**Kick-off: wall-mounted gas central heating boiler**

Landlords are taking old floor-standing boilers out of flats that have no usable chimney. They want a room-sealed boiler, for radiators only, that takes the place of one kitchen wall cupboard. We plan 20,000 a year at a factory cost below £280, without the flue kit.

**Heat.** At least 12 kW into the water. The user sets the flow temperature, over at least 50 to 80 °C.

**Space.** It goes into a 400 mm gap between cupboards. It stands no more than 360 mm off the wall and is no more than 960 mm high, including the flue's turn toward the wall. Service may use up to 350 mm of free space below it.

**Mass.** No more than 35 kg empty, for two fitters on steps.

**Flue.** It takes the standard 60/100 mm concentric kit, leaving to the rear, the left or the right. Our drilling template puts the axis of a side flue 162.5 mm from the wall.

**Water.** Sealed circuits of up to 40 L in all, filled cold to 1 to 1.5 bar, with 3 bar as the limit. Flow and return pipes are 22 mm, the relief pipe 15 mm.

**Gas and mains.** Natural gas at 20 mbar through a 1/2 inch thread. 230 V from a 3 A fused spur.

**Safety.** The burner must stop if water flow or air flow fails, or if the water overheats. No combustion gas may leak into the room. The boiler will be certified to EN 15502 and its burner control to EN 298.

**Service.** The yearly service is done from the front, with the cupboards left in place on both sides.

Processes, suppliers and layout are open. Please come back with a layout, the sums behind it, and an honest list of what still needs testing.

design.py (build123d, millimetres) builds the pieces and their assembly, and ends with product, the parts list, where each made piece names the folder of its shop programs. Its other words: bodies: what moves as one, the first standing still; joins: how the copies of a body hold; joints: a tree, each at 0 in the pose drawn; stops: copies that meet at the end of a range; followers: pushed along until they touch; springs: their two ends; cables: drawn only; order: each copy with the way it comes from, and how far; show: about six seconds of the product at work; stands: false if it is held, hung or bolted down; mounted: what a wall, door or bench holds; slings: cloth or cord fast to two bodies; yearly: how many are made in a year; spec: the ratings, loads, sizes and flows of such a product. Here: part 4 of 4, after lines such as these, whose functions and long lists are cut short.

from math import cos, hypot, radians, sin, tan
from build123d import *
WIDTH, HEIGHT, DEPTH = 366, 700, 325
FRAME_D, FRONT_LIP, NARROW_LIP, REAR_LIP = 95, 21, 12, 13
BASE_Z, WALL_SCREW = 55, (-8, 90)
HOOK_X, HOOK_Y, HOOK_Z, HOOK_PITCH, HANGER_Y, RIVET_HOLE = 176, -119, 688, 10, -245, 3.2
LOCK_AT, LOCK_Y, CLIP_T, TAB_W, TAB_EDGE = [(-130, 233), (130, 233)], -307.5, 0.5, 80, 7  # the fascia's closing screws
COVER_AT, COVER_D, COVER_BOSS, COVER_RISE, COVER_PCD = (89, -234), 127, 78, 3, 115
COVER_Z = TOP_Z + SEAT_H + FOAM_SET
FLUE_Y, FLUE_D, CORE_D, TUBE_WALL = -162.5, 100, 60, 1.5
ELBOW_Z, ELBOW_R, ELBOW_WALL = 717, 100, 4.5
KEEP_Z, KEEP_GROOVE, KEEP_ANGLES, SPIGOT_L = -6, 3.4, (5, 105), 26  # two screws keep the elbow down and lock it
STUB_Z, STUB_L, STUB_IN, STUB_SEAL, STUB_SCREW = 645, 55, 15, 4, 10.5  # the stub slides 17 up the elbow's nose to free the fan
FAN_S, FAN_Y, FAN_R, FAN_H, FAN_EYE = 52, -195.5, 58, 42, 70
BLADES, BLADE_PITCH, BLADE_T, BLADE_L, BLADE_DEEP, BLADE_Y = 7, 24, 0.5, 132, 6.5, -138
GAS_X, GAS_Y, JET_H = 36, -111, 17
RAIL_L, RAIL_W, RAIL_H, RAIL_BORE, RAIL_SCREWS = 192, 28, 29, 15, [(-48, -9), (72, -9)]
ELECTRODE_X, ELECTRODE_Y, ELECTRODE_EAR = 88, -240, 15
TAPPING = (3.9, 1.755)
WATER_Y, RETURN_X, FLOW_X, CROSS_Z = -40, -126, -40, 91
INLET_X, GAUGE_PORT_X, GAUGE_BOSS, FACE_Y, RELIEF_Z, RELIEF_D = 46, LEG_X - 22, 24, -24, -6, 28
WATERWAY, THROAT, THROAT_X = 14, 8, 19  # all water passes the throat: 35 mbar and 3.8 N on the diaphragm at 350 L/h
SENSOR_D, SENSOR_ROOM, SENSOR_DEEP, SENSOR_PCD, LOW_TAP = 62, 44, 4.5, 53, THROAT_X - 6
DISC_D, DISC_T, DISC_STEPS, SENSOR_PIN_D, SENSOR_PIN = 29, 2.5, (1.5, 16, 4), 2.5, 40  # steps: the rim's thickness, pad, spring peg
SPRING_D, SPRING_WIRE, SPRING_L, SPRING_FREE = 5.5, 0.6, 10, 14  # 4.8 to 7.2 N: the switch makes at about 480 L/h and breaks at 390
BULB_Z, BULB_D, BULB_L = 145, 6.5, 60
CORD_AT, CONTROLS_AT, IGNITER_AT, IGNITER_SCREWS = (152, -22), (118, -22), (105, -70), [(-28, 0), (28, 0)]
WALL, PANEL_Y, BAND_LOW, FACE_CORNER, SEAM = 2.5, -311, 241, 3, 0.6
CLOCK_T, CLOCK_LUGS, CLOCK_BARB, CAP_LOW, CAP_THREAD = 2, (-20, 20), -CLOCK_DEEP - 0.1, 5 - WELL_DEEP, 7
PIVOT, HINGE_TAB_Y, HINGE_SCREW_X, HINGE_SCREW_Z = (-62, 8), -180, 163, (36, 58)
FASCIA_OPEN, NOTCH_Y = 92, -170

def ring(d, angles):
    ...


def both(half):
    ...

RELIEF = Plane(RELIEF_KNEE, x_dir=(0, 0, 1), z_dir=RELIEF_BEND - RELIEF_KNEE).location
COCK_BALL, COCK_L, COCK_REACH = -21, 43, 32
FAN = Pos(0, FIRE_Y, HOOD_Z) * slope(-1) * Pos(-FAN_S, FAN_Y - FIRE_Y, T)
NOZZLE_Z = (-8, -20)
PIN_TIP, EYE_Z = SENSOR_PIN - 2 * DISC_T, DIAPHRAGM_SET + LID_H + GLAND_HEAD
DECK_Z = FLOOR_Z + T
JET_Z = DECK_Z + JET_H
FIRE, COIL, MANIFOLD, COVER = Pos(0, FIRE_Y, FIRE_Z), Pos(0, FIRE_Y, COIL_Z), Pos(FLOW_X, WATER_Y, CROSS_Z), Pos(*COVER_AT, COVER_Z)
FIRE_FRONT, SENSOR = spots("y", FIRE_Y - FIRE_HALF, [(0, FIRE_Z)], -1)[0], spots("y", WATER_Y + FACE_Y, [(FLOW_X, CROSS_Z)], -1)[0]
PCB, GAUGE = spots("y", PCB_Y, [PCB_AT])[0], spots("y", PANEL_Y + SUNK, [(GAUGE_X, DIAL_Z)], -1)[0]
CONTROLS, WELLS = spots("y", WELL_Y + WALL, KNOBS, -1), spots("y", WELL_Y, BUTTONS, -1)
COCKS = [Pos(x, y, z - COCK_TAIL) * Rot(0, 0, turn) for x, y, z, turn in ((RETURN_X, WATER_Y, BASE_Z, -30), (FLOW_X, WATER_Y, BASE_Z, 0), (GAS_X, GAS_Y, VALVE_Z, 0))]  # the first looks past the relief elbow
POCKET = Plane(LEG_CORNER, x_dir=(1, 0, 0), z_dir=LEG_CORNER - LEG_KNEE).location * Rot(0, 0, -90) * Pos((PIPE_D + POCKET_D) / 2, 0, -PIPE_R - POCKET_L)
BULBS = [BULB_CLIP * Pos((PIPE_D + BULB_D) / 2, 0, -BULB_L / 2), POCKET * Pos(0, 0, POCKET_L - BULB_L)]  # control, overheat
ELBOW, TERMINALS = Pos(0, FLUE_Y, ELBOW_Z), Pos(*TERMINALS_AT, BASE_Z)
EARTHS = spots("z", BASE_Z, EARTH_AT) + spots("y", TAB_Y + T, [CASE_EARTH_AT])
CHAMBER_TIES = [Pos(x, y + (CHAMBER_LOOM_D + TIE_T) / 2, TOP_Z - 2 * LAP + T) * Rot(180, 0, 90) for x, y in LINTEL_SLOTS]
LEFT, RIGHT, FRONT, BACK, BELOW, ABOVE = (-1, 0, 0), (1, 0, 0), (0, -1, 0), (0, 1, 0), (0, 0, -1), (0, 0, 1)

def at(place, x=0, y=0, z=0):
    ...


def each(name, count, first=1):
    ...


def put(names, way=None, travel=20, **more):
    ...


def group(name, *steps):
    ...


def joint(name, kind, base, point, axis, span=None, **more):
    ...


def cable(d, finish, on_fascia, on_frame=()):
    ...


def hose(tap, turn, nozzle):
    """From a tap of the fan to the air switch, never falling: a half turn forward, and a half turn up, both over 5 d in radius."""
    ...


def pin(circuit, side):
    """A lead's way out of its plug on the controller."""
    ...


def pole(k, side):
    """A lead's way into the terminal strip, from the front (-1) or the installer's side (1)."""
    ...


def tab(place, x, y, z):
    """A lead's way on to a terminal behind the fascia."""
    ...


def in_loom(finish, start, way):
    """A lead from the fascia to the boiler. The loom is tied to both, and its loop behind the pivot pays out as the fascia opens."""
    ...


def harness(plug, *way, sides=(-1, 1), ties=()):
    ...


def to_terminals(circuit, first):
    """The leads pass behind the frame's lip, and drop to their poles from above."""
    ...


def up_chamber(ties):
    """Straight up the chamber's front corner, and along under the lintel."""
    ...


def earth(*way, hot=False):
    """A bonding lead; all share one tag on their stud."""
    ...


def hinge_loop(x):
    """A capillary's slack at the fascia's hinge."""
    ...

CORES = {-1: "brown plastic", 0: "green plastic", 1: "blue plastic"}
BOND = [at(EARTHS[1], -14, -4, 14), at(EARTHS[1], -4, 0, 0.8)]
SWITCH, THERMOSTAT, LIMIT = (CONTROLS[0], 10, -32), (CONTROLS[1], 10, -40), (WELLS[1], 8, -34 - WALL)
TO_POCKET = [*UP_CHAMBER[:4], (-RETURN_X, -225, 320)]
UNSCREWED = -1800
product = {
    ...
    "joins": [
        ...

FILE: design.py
        # These four kinds are self-clinching: the sheet flows into a groove under a knurl
        *[[post, f"Hinge plate-{k}", "press"] for k in (1, 2) for post in each("Hinge post", 2, 2 * k - 1)],
        *[[nut, f"Hinge arm {side}-1", "press"] for side, first in (("left", 1), ("right", 3)) for nut in each("Arm nut", 2, first)],
        *[[stud, "Base-1", "press"] for stud in each("Earth stud", 2)],
        *[[nut, "Hanging rail-1", "press"] for nut in each("Clinch nut", 2)],
        *[[part, "Chamber back-1", "weld"] for part in ("Chamber top-1", "Chamber floor-1")],  # seam sealant closes the laps and corner reliefs
        *[[part, "Chamber top-1", "weld"] for part in ("Air spigot-1", "Cover seat-1")],
        *[[stud, "Round cover-1", "weld"] for stud in each("Switch stud", 2)],
        *[[stay, "Combustion shell-1", "weld"] for stay in each("Shell stay", 2)],
        *[[f"Blade half left-{k}", part, "weld"] for k in range(1, BLADES + 1) for part in (f"Blade half right-{k}", *each("Burner comb", 2))],
        *[[tube, part, "braze"] for tube in each("Water tube", 5) for part in ("Fin stack-1", *each("End plate", 2))],
        *[[f"Return bend-{k}", tube, "braze"] for k in range(1, 5) for tube in each("Water tube", 2, k)],
        ["Inlet leg-1", "Water tube-1", "braze"], ["Outlet leg-1", "Water tube-5", "braze"], ["Bulb pocket-1", "Outlet leg-1", "braze"],
        ["Sensor pin-1", "Sensor disc-1", "solder"],
        *[[collar, tube, "solder"] for collar, tube in zip(each("Pipe collar", 4), ("Inlet leg-1", "Outlet leg-1", "Flow pipe-1", "Gas pipe-1"))],
        ["Pump collar-1", "Return pipe-1", "solder"], ["Bulkhead nipple-1", "Return pipe-1", "solder"], ["Bulkhead nipple-2", "Flow pipe-1", "solder"], ["Gas flange-1", "Gas pipe-1", "solder"],
        *[[fitting, "Expansion pipe-1", "crimp"] for fitting in each("Compression fitting", 2)], ["Relief elbow-1", "Relief pipe-1", "crimp"],  # nut and olive
        *[["Bulb clip-1", part, "clamp"] for part in ("Flow pipe-1", "Thermostat bulb-1")],  # heat paste fills the wedges between bulb and pipe
        *[["Pocket clip-1", part, "clamp"] for part in ("Bulb pocket-1", "Thermostat bulb-2")],  # the bulb lies in heat paste
        *[[f"Knob clip-{k}", part, "clamp"] for k, spindle in enumerate(("Mode spindle-1", "Thermostat spindle-1"), 1) for part in (spindle, f"Knob-{k}")],
        *[[clip, "Casing-1", "clamp"] for clip in each("Clip nut", 2)],

        ["Cap insert-1", "Reset cap-1", "press"],  # melted in
        ["Cable tie-1", "Base-1", "tie"], ["Cable tie-2", "Controller cover-1", "tie"], *[[tie, "Lintel-1", "tie"] for tie in each("Chamber tie", 2)],
        *[[f"{name} seal-{k}", f"Chamber side-{k}", "glue"] for k in (1, 2) for name in ("Side", "Sill")],
        ["Front seal-1", "Chamber front-1", "glue"], ["Head seal-1", "Chamber top-1", "glue"],
        ["Gauge-1", "Fascia-1", "snap"], ["Clock blank-1", "Fascia-1", "snap"],
        ["Name strip-1", "Fascia-1", "glue"], ["Sight glass-1", "Chamber front-1", "glue"],  # the glass lies in a bed of silicone
    ],
    "joints": [
        *[joint(name, "screw", "frame", (x, PANEL_Y, z), BACK, (UNSCREWED, 0), pitch=TAPPING[1], comes_out=True) for name, (x, z) in zip(("left screw", "right screw"), LOCK_AT)],
        joint("fascia", "hinge", "frame", (0, *PIVOT), RIGHT, (0, FASCIA_OPEN), after={"left screw": UNSCREWED, "right screw": UNSCREWED}, holds_by=["Closing screw-1", "Fascia-1"]),
        joint("mode", "hinge", "fascia", at(CONTROLS[0]), BACK, (0, 90), holds_by=["Mode spindle-1", "Mode switch-1"]),
        joint("temperature", "hinge", "fascia", at(CONTROLS[1]), BACK, both(135), holds_by=["Thermostat spindle-1", "Thermostat-1"]),
        joint("pointer", "hinge", "fascia", at(GAUGE), BACK, (0, 270), holds_by="load"),
        joint("reset", "slide", "fascia", at(WELLS[0]), BACK, (0, 1.5)),
        joint("cap", "screw", "fascia", at(WELLS[1]), BACK, (-360 * CAP_THREAD, 0), pitch=1, comes_out=True),
        joint("fan", "hinge", "frame", at(FAN), tuple(FAN.z_axis.direction)),
        joint("flow", "slide", "frame", at(SENSOR), BACK, (0, SENSOR_DEEP - DISC_T), holds_by="load"),
        joint("plunger", "slide", "frame", at(SENSOR), BACK, (0, SENSOR_DEEP - DISC_T)),
        *[joint(name, "hinge", "frame", at(place, z=COCK_BALL), tuple(place.y_axis.direction), (0, 90), holds_by=[ball, body]) for name, place, ball, body in zip(("return valve", "flow valve", "gas cock"), COCKS, (*each("Service valve ball", 2), "Gas cock ball-1"), (*each("Service valve", 2), "Gas cock-1"))],
        joint("elbow", "hinge", "frame", at(ELBOW), ABOVE, holds_by=["Elbow screw-1", "Flue elbow-1"]),
    ],
    "stops": [
        {"joint": "fascia", "at": FASCIA_OPEN, "between": ["Hinge arm left-1", "Hinge post-2"]},
        {"joint": "fascia", "at": FASCIA_OPEN, "between": ["Hinge arm right-1", "Hinge post-4"]},
        {"joint": "fascia", "at": 0, "between": ["Fascia-1", "Clip nut-1"]},
        {"joint": "flow", "at": SENSOR_DEEP - DISC_T, "between": ["Sensor disc-1", "Manifold-1"]},
    ],
    "followers": [{"joint": "plunger", "between": ["Flow switch plunger-1", "Sensor pin-1"], "toward": 1}],  # flow draws the pin back, and the released switch closes; the controller first sees it open with the pump stopped
    "springs": [{"copy": "Sensor spring-1", "from": ["frame", at(SENSOR, z=-DISC_T - SPRING_L)], "to": ["flow", at(SENSOR, z=-DISC_T)]}],
    "slings": [["Diaphragm-1", "frame", "flow"]],  # it rolls in its fold and is never taut
    "cables": [
        cable(7, "white plastic", [], [(*CORD_AT, -40), (*CORD_AT, 25), (*CORD_AT, 68)]),
        cable(2, CORES[0], [], [(*CORD_AT, 68), (166, -26, 90), (177, -40, 70), at(EARTHS[0], 4, 0, 0.8)]),
        *[cable(2, CORES[s], [], [(*CORD_AT, 68), (151 + 2 * s, -36, 80), *pole(k, 1)]) for k, s in enumerate((-1, 1))],
        cable(2, CORES[-1], [], pole(3, 1)[::-1] + pole(4, 1)),  # a link, until a room thermostat is wired in
        *to_terminals("mains", 0),
        *to_terminals("room", 3),
        *harness("pump", (75, -190, 175), (-70, -175, 190), (RETURN_X + 50, WATER_Y - 100, 190)),
        *harness("gas", (85, -180, 105), (50, -188, 110), (GAS_X + 10, GAS_Y - 60, 110)),
        *harness("igniter", (100, -98, 72), (100, IGNITER_AT[1] - 13, 70)),
        *harness("flow", (85, -190, 95), (-40, -170, 91), (FLOW_X, -122, CROSS_Z), at(SENSOR, z=PIN_TIP + 16)),
        *harness("fan", (-80, -285, 645), at(FAN, 0, -68, FAN_H + 28), at(FAN, 0, -53, FAN_H + 28), ties=CHAMBER_TIES),
        *harness("air", (104, -280, 658), at(COVER, 12, -10, -57), at(COVER, 12, 0, COVER_RISE - 38.8), ties=CHAMBER_TIES[:1]),
        *harness("flame", (80, -215, 180), (-ELECTRODE_X, ELECTRODE_Y, 205), (-ELECTRODE_X, ELECTRODE_Y, DECK_Z - 23), sides=(-1,)),
        *harness("flame", (140, -92, 92), *BOND, sides=(1,)),
        earth((140, -100, 120), (75, -190, 185), (-70, -175, 205), (RETURN_X + 50, WATER_Y - 100, 205)),  # pump
        earth((140, -100, 110), (85, -186, 95), (GAS_X + 20, GAS_Y - 75, 95), (GAS_X + 20, GAS_Y - 60, 95)),  # gas valve
        earth((145, -100, 130), *up_chamber(CHAMBER_TIES), (-74, -282, 650), at(FAN, 24, -60, FAN_H + 28), at(FAN, 24, -42, FAN_H + 28), hot=True),  # fan
        earth((160, -105, 100), (160, -190, 150), (161, -285, 225), at(EARTHS[2], 0, 4, 0.8)),  # casing
        in_loom(CORES[0], tab(CONTROLS[1], 0, 12, -30)[::-1], [(138, -92, 96), *BOND]),  # thermostats
        cable(2, CORES[0], tab(CONTROLS[1], 0, 12, -30)[::-1] + tab(WELLS[1], 0, 10, -24 - WALL)),
        cable(4, "red rubber", [], [(IGNITER_AT[0] + 10, IGNITER_AT[1], BASE_Z + 34), (IGNITER_AT[0] + 8, -90, 130), (ELECTRODE_X, ELECTRODE_Y, 200), (ELECTRODE_X, ELECTRODE_Y, DECK_Z - 23)]),
        *[cable(2, CORES[-1], pin(circuit, s) + tab(place, s * x, 0, z)) for circuit, (place, x, z) in (("switch", SWITCH), ("thermostat", THERMOSTAT), ("limit", LIMIT)) for s in (-1, 1)],
        *[cable(1.4, CORES[s], pin(plug, s) + tab(WELLS[0], 3 * s, y, -30)) for plug, y in (("reset", 3), ("lamp", -3)) for s in (-1, 1)],
        # The capillaries and bulbs belong to the thermostats and the gauge; the clear pair are the air switch's hoses
        *[cable(1.2, "copper", [*tab(place, 0, 0, z)[::-1], (x, -225, 84), (x, -165, 34)], [*hinge_loop(x), *way, at(bulb, z=-25), at(bulb)]) for place, z, x, way, bulb in ((CONTROLS[1], -30, 141, [(140, -80, 90)], BULBS[0]), (WELLS[1], -24 - WALL, 144, TO_POCKET, BULBS[1]))],
        cable(1.6, "copper", [*tab(GAUGE, 0, 0, -30)[::-1], (-135, -225, 84), (-142, -165, 34)], [*hinge_loop(-162), (-174, WATER_Y - 18, CROSS_Z), (-170, WATER_Y - 3, CROSS_Z), at(MANIFOLD, GAUGE_PORT_X - 10)]),
        *[hose((42, FLUE_Y, STUB_Z + z), (x, y, STUB_Z + z), (x, COVER_AT[1], COVER_Z + COVER_RISE - h)) for z, x, y, h in zip(NOZZLE_Z, (46, 38), (-286, -272), (24.8, 16.8))],
    ],
    "order": [
        group(
            "exchanger",
            put("Fin stack-1"), put("End plate-1", LEFT), put("End plate-2", RIGHT), put(each("Water tube", 5), RIGHT, 220),
            put(["Return bend-1", "Return bend-3", "Outlet leg-1"], RIGHT, 40), put(["Return bend-2", "Return bend-4", "Inlet leg-1"], LEFT, 40), put("Bulb pocket-1", RIGHT),
            put(each("Union nut", 2), BACK, 30), put(each("Pipe collar", 2), BACK, 30),
        ),
        put("Base-1"), put(each("Earth stud", 2), BELOW, 70),
        group("left side", put("Hinge plate-1"), put(each("Hinge post", 2), LEFT), put("Frame side left-1", LEFT, 30)),
        group("right side", put("Hinge plate-2"), put(each("Hinge post", 2, 3), RIGHT), put("Frame side right-1", RIGHT, 30)),
        group("rail", put("Hanging rail-1"), put(each("Clinch nut", 2), BACK)),
        put("@left side", LEFT, 30), put(each("Cross member", 2), RIGHT, 30), put("@rail", RIGHT, 30), put("@right side", RIGHT, 30),
        put(each("Locating pin", 2), FRONT), put(each("Pin nut", 2), BACK), put(each("Cord gland", 2), BELOW, 70), put(each("Gland nut", 2), ABOVE),
        *[put(each(f"Earth {name}", 2), ABOVE) for name in ("tag", "washer", "nut")], put("Terminal strip-1", ABOVE), put(each("Terminal screw", 2), ABOVE),
        group(
            "manifold",
            put("Manifold-1"), put("Bypass valve-1", LEFT, 90), put("Sensor spring-1", FRONT),
            group("piston", put("Sensor disc-1"), put("Sensor pin-1", FRONT), put("Diaphragm-1", FRONT, 30)), put("@piston", FRONT),
            put("Sensor cover-1", FRONT, 30), put(each("Sensor screw", 4), FRONT), put("Pin seal-1", FRONT), put("Gland-1", FRONT),
            group("switch", put(["Flow switch-1", "Flow switch plunger-1"]), put("Flow switch nut-1", LEFT)), put("@switch", FRONT),
            put("Safety valve-1", FRONT), put("Gauge nipple-1", LEFT), put("Nipple-1", RIGHT), put("Compression fitting-1", ABOVE),
            group("tail", put("Pump tail-1"), put("Pump nut-1", BELOW, 40)), put("@tail", ABOVE),
        ),
        put("@manifold", path=[(0, 0, 5), (0, -120, 0)]), put("Manifold screw-1", BELOW, 70),
        put("Expansion pipe-1", ABOVE), group("pump", put("Pump-1"), put("Air vent-1", ABOVE)), put("Pump washer-1", ABOVE), put("@pump", path=[(0, 0, 12), (0, -130, 0)]), put("Pump washer-2", ABOVE),
        group("return", put("Return pipe-1"), put("Bulkhead nipple-1", FRONT), put("Pump nut-2", BELOW, 30), put("Pump collar-1", BELOW, 30)), put("@return", path=[(0, 0, 15), (0, 130, 0)]),
        put("Union washer-3", RIGHT),
        group("flow pipe", put("Flow pipe-1"), put("Bulkhead nipple-2", FRONT), put("Union nut-3", LEFT, 30), put("Pipe collar-3", LEFT, 30)), put("@flow pipe", path=[(15, 0, 0), (0, 130, 0)]),
        group("vessel", put("Expansion vessel-1"), put("Compression fitting-2", BELOW)), put("@vessel", ABOVE, 400), put(each("Vessel washer", 2), FRONT), put(each("Vessel screw", 2), FRONT),
        group("chamber", put("Chamber back-1"), put("Chamber top-1", ABOVE, 30), put("Chamber floor-1", BELOW, 30), put("Air spigot-1", ABOVE), put("Cover seat-1", ABOVE), put("Grommet-1", ABOVE)),
        put("@chamber", FRONT, 40), put(each("Chamber screw", 4) + each("Back nut", 2), FRONT),
        *[put(names, path=[(0, 6, 0), (0, 0, -40), (0, -40, 0)]) for names in ("Head seal-1", each("Front spacer", 2), "Lintel-1")], put(each("Front screw", 2), FRONT),
        group("injector rail", put("Injector rail-1"), put("Rail plug-1", LEFT), put("Rail plug-2", RIGHT), put(each("Injector", BLADES), FRONT)),
        put("@injector rail", path=[(0, 0, 25), (0, -220, 0)]), put(each("Rail screw", 2) + ["Nipple-2"], BELOW),
        group("burner", put("Burner comb-1"), put(each("Blade half left", BLADES), FRONT), put(each("Blade half right", BLADES), FRONT, 140), put("Burner comb-2", FRONT)),
        put("@burner", path=[(0, 0, 25), (0, -200, 0)]), put(["Spark electrode-1", "Sensing electrode-1"], path=[(0, 0, 95), (0, -90, 0)]), put(each("Burner screw", 6), BELOW),
        group(
            "gas line",
            put("Gas pipe-1"), put("Gas flange-1", BELOW), put("Union nut-4", ABOVE, 30), put("Pipe collar-4", ABOVE, 30), put("Union washer-4", ABOVE),
            put("Gas gasket-1", BELOW), put("Gas valve-1", BELOW), put(each("Flange screw", 4), ABOVE, 14),
        ),
        put("@gas line", path=[(0, 0, -12), (0, -100, 0)]), put("Gas bracket-1", FRONT, 80), put("Igniter-1", path=[(0, 0, 2), (0, -60, 0)]), put(each("Base screw", 2), path=[(0, 0, 70), (0, 90, 0)]), put(each("Base screw", 2, 3), ABOVE), put(each("Valve screw", 2), BELOW, 70),
        group(
            "shell",
            put("Combustion shell-1"), put(each("Shell stay", 2), BACK), put("Rear lining-1", ABOVE, 170), put(each("Side lining", 2), ABOVE, 170),
            *[put(each(f"Lining {name}", 2, first), way) for first, way in ((1, LEFT), (3, RIGHT), (5, FRONT)) for name in ("washer", "screw")],
        ),
        put("@shell", path=[(0, 0, 25), (0, -230, 0)]), put(each("Stay screw", 4), FRONT), put(each("Union washer", 2), FRONT), put("@exchanger", FRONT, 230),

        put("Thermostat bulb-2", path=[tuple(POCKET.z_axis.direction * -BULB_L), (0, -130, 0)]), put("Pocket clip-1", tuple(POCKET.x_axis.direction), 130),  # the cut-out hangs by its capillary until the fascia is on
        group("hood", put("Hood-1"), put(["Fan-1", "Fan wheel-1"], tuple(FAN.z_axis.direction)), put(each("Fan screw", 3), tuple(FAN.z_axis.direction), 10), put("Fan seal-1", ABOVE)),
        put("@hood", FRONT, 230), put(each("Hood screw", 2), FRONT), put("Flue stub-1", ABOVE, 90), put("Stub screw-1", FRONT),
        group("fire door", put("Combustion front-1"), put("Front lining-1", BACK), put(each("Lining washer", 2, 7), BACK), put(each("Lining screw", 2, 7), BACK)), put("@fire door", FRONT, 50), put(each("Fire screw", 6), FRONT),
        group("cover", put("Round cover-1"), put(each("Switch stud", 2), BELOW), put("Air switch-1", BELOW), put(each("Switch nut", 2), BELOW)),
        put("Cover gasket-1", ABOVE), put(each("Cover spacer", 3), ABOVE), put("@cover", ABOVE, 60), put(each("Cover screw", 3), ABOVE),
        *[
            group(f"side {k}", put(f"Chamber side-{k}"), put(f"Side seal-{k}", out), put([f"Side spacer-{2 * k - 1}", *each("Seam spacer", 5, 5 * k - 4)], out), put(f"Sill seal-{k}", inward), put(f"Side spacer-{2 * k}", inward))
            for k, out, inward in ((1, LEFT, RIGHT), (2, RIGHT, LEFT))
        ],
        *[put(f"@side {k}", path=[(0, 0, -16.5), (0, -230, 0)]) for k in (1, 2)], put(each("Side screw", 2) + each("Seam screw", 5), LEFT), put(each("Side screw", 2, 3) + each("Seam screw", 5, 6), RIGHT),
        put(each("Chamber tie", 2), in_place="tied"),
        group("front", put("Chamber front-1"), put(["Sight glass-1", "Front seal-1"], BACK), put(each("Front spacer", 6, 3), BACK)),
        put("@front", FRONT, 30), put(each("Front screw", 6, 3), FRONT),
        group(
            "casing",
            put("Casing-1"), put("Earth screw-1", FRONT, 10), *[put(f"Hook {side}-1", path=[(0, 0, -2), (x, 0, 0), (0, 0, 40)]) for side, x in (("left", 30), ("right", -30))],
            put(each("Hook rivet", 4), ABOVE), put(each("Pin catch", 2), FRONT), put(each("Clip nut", 2), BELOW), *[put(f"Earth {name}-3", BACK) for name in ("tag", "washer", "nut")],
        ),
        put("@casing", turn={"at": (0, -FRAME_D, HOOK_Z), "axis": RIGHT, "angle": -2}, path=[(0, 0, 9), (0, -260, 0)]),
        group("left arm", put("Hinge arm left-1"), put(each("Arm nut", 2), BACK)), group("right arm", put("Hinge arm right-1"), put(each("Arm nut", 2, 3), BACK)),
        *[put(name, RIGHT, 12) for name in ("Thrust washer-1", "@left arm", *each("Pivot spring", 3), "Pivot washer-1", "Pivot screw-1")],
        *[put(name, LEFT, 12) for name in ("Thrust washer-2", "@right arm", *each("Pivot spring", 3, 4), "Pivot washer-2", "Pivot screw-2")],
        put(each("Cock tail", 3), BELOW, 70), put(each("Union washer", 3, 5), BELOW, 70),
        put([f"{cock}{part}-{k}" for cock, k in (("Service valve", 1), ("Service valve", 2), ("Gas cock", 1)) for part in ("", " ball", " nut")], BELOW, 70),
        put("Relief elbow-1", BELOW, 80), put("Relief pipe-1", path=[tuple(RELIEF.z_axis.direction * 18), (0, 0, -60)]),
        group(
            "fascia",
            put("Fascia-1"), put("Name strip-1", FRONT), put(["Mode switch-1", "Mode spindle-1", "Thermostat-1", "Thermostat spindle-1", "Limit thermostat-1", "Controller-1"], BACK, 30),
            put(each("Control spring washer", 4), FRONT), put(each("Control screw", 4) + ["Limit nut-1", "Clock blank-1", "Gauge-1", "Gauge dial-1", "Gauge pointer-1", "Gauge lens-1", "Reset switch-1", "Reset button-1"], FRONT, 50),
            *[group(f"knob {k}", put(f"Knob-{k}"), put(f"Knob clip-{k}", BACK)) for k in (1, 2)], group("cap", put("Reset cap-1"), put("Cap insert-1", BACK)),
            *[put(name, FRONT) for name in ("@knob 1", "@knob 2", "@cap")], put(each("Board screw", 4) + ["Reset nut-1"], BACK, 40),
            group("lid", put("Controller cover-1"), put("Cable tie-2", in_place="tied")), put("@lid", BACK, 30), put(each("Lid screw", 2), BACK),
        ),
        put("Thermostat bulb-1", FRONT, 70), put("Bulb clip-1", FRONT, 70),  # while the fascia, with the thermostat in it, is held within the capillary's reach
        put("@fascia", FRONT, 250), put(each("Hinge spring washer", 4), FRONT, 120), put(each("Hinge screw", 4), FRONT, 120),
        put("Cable tie-1", in_place="tied"),  # with the fascia let down
        put(each("Closing screw", 2), FRONT),
        group("elbow", put("Flue elbow-1"), put(["Air seal-1", "Flue seal-1"], BELOW, 40), put("Flue seal-2", BACK)), put("@elbow", ABOVE, 50),
        *[put(f"Elbow screw-{k}", (*way, 0), 10) for k, way in enumerate(ring(2, KEEP_ANGLES), 1)],
    ],
    "show": [
        {"move": {"mode": 90, "pointer": 70}, "seconds": 0.8},
        {"move": {"temperature": 120, "flow": SENSOR_DEEP - DISC_T}, "seconds": 0.8},
        {"move": {"fan": 1440, "pointer": 130}, "seconds": 1.2, "steady": True},
        {"move": {"left screw": UNSCREWED, "right screw": UNSCREWED}, "seconds": 0.6},
        {"move": {"fascia": FASCIA_OPEN}, "seconds": 1.4},
        {"move": {"fascia": 0}, "seconds": 1.2},
    ],
    "stands": False,
    "mounted": ["Hanging rail-1", "Frame side left-1", "Frame side right-1"],
    "spec": {
        "size": [WIDTH, DEPTH, ELBOW_Z + ELBOW_R + FLUE_D / 2],
        "grams": 29000,
        "volts": 230,
        "watts": 190,
        "hot": {**dict.fromkeys(each("Burner comb", 2), 250), "Hood-1": 140, "Flue stub-1": 130, "Flue elbow-1": 110},
        "mates": [["Gas cock-1", "G1/2"]],
        "loads": [{"in": "Manifold-1", "bar": 3}],
        "flows": [
            {"of": "water", "bar": 3, "in": at(COCKS[0], z=5 - COCK_L), "out": at(COCKS[1], z=5 - COCK_L), "open": {"flow valve": 0}, "shut": {"flow valve": 90}, "bore": THROAT},
            {"of": "gas", "bar": 0.02, "in": at(COCKS[2], 0, COCK_REACH - 5, COCK_BALL), "out": (0, GAS_Y - RAIL_W / 2 - 3, JET_Z), "open": {"gas cock": 0}, "shut": {"gas cock": 90}, "bore": 1.3},
        ],
    },
}
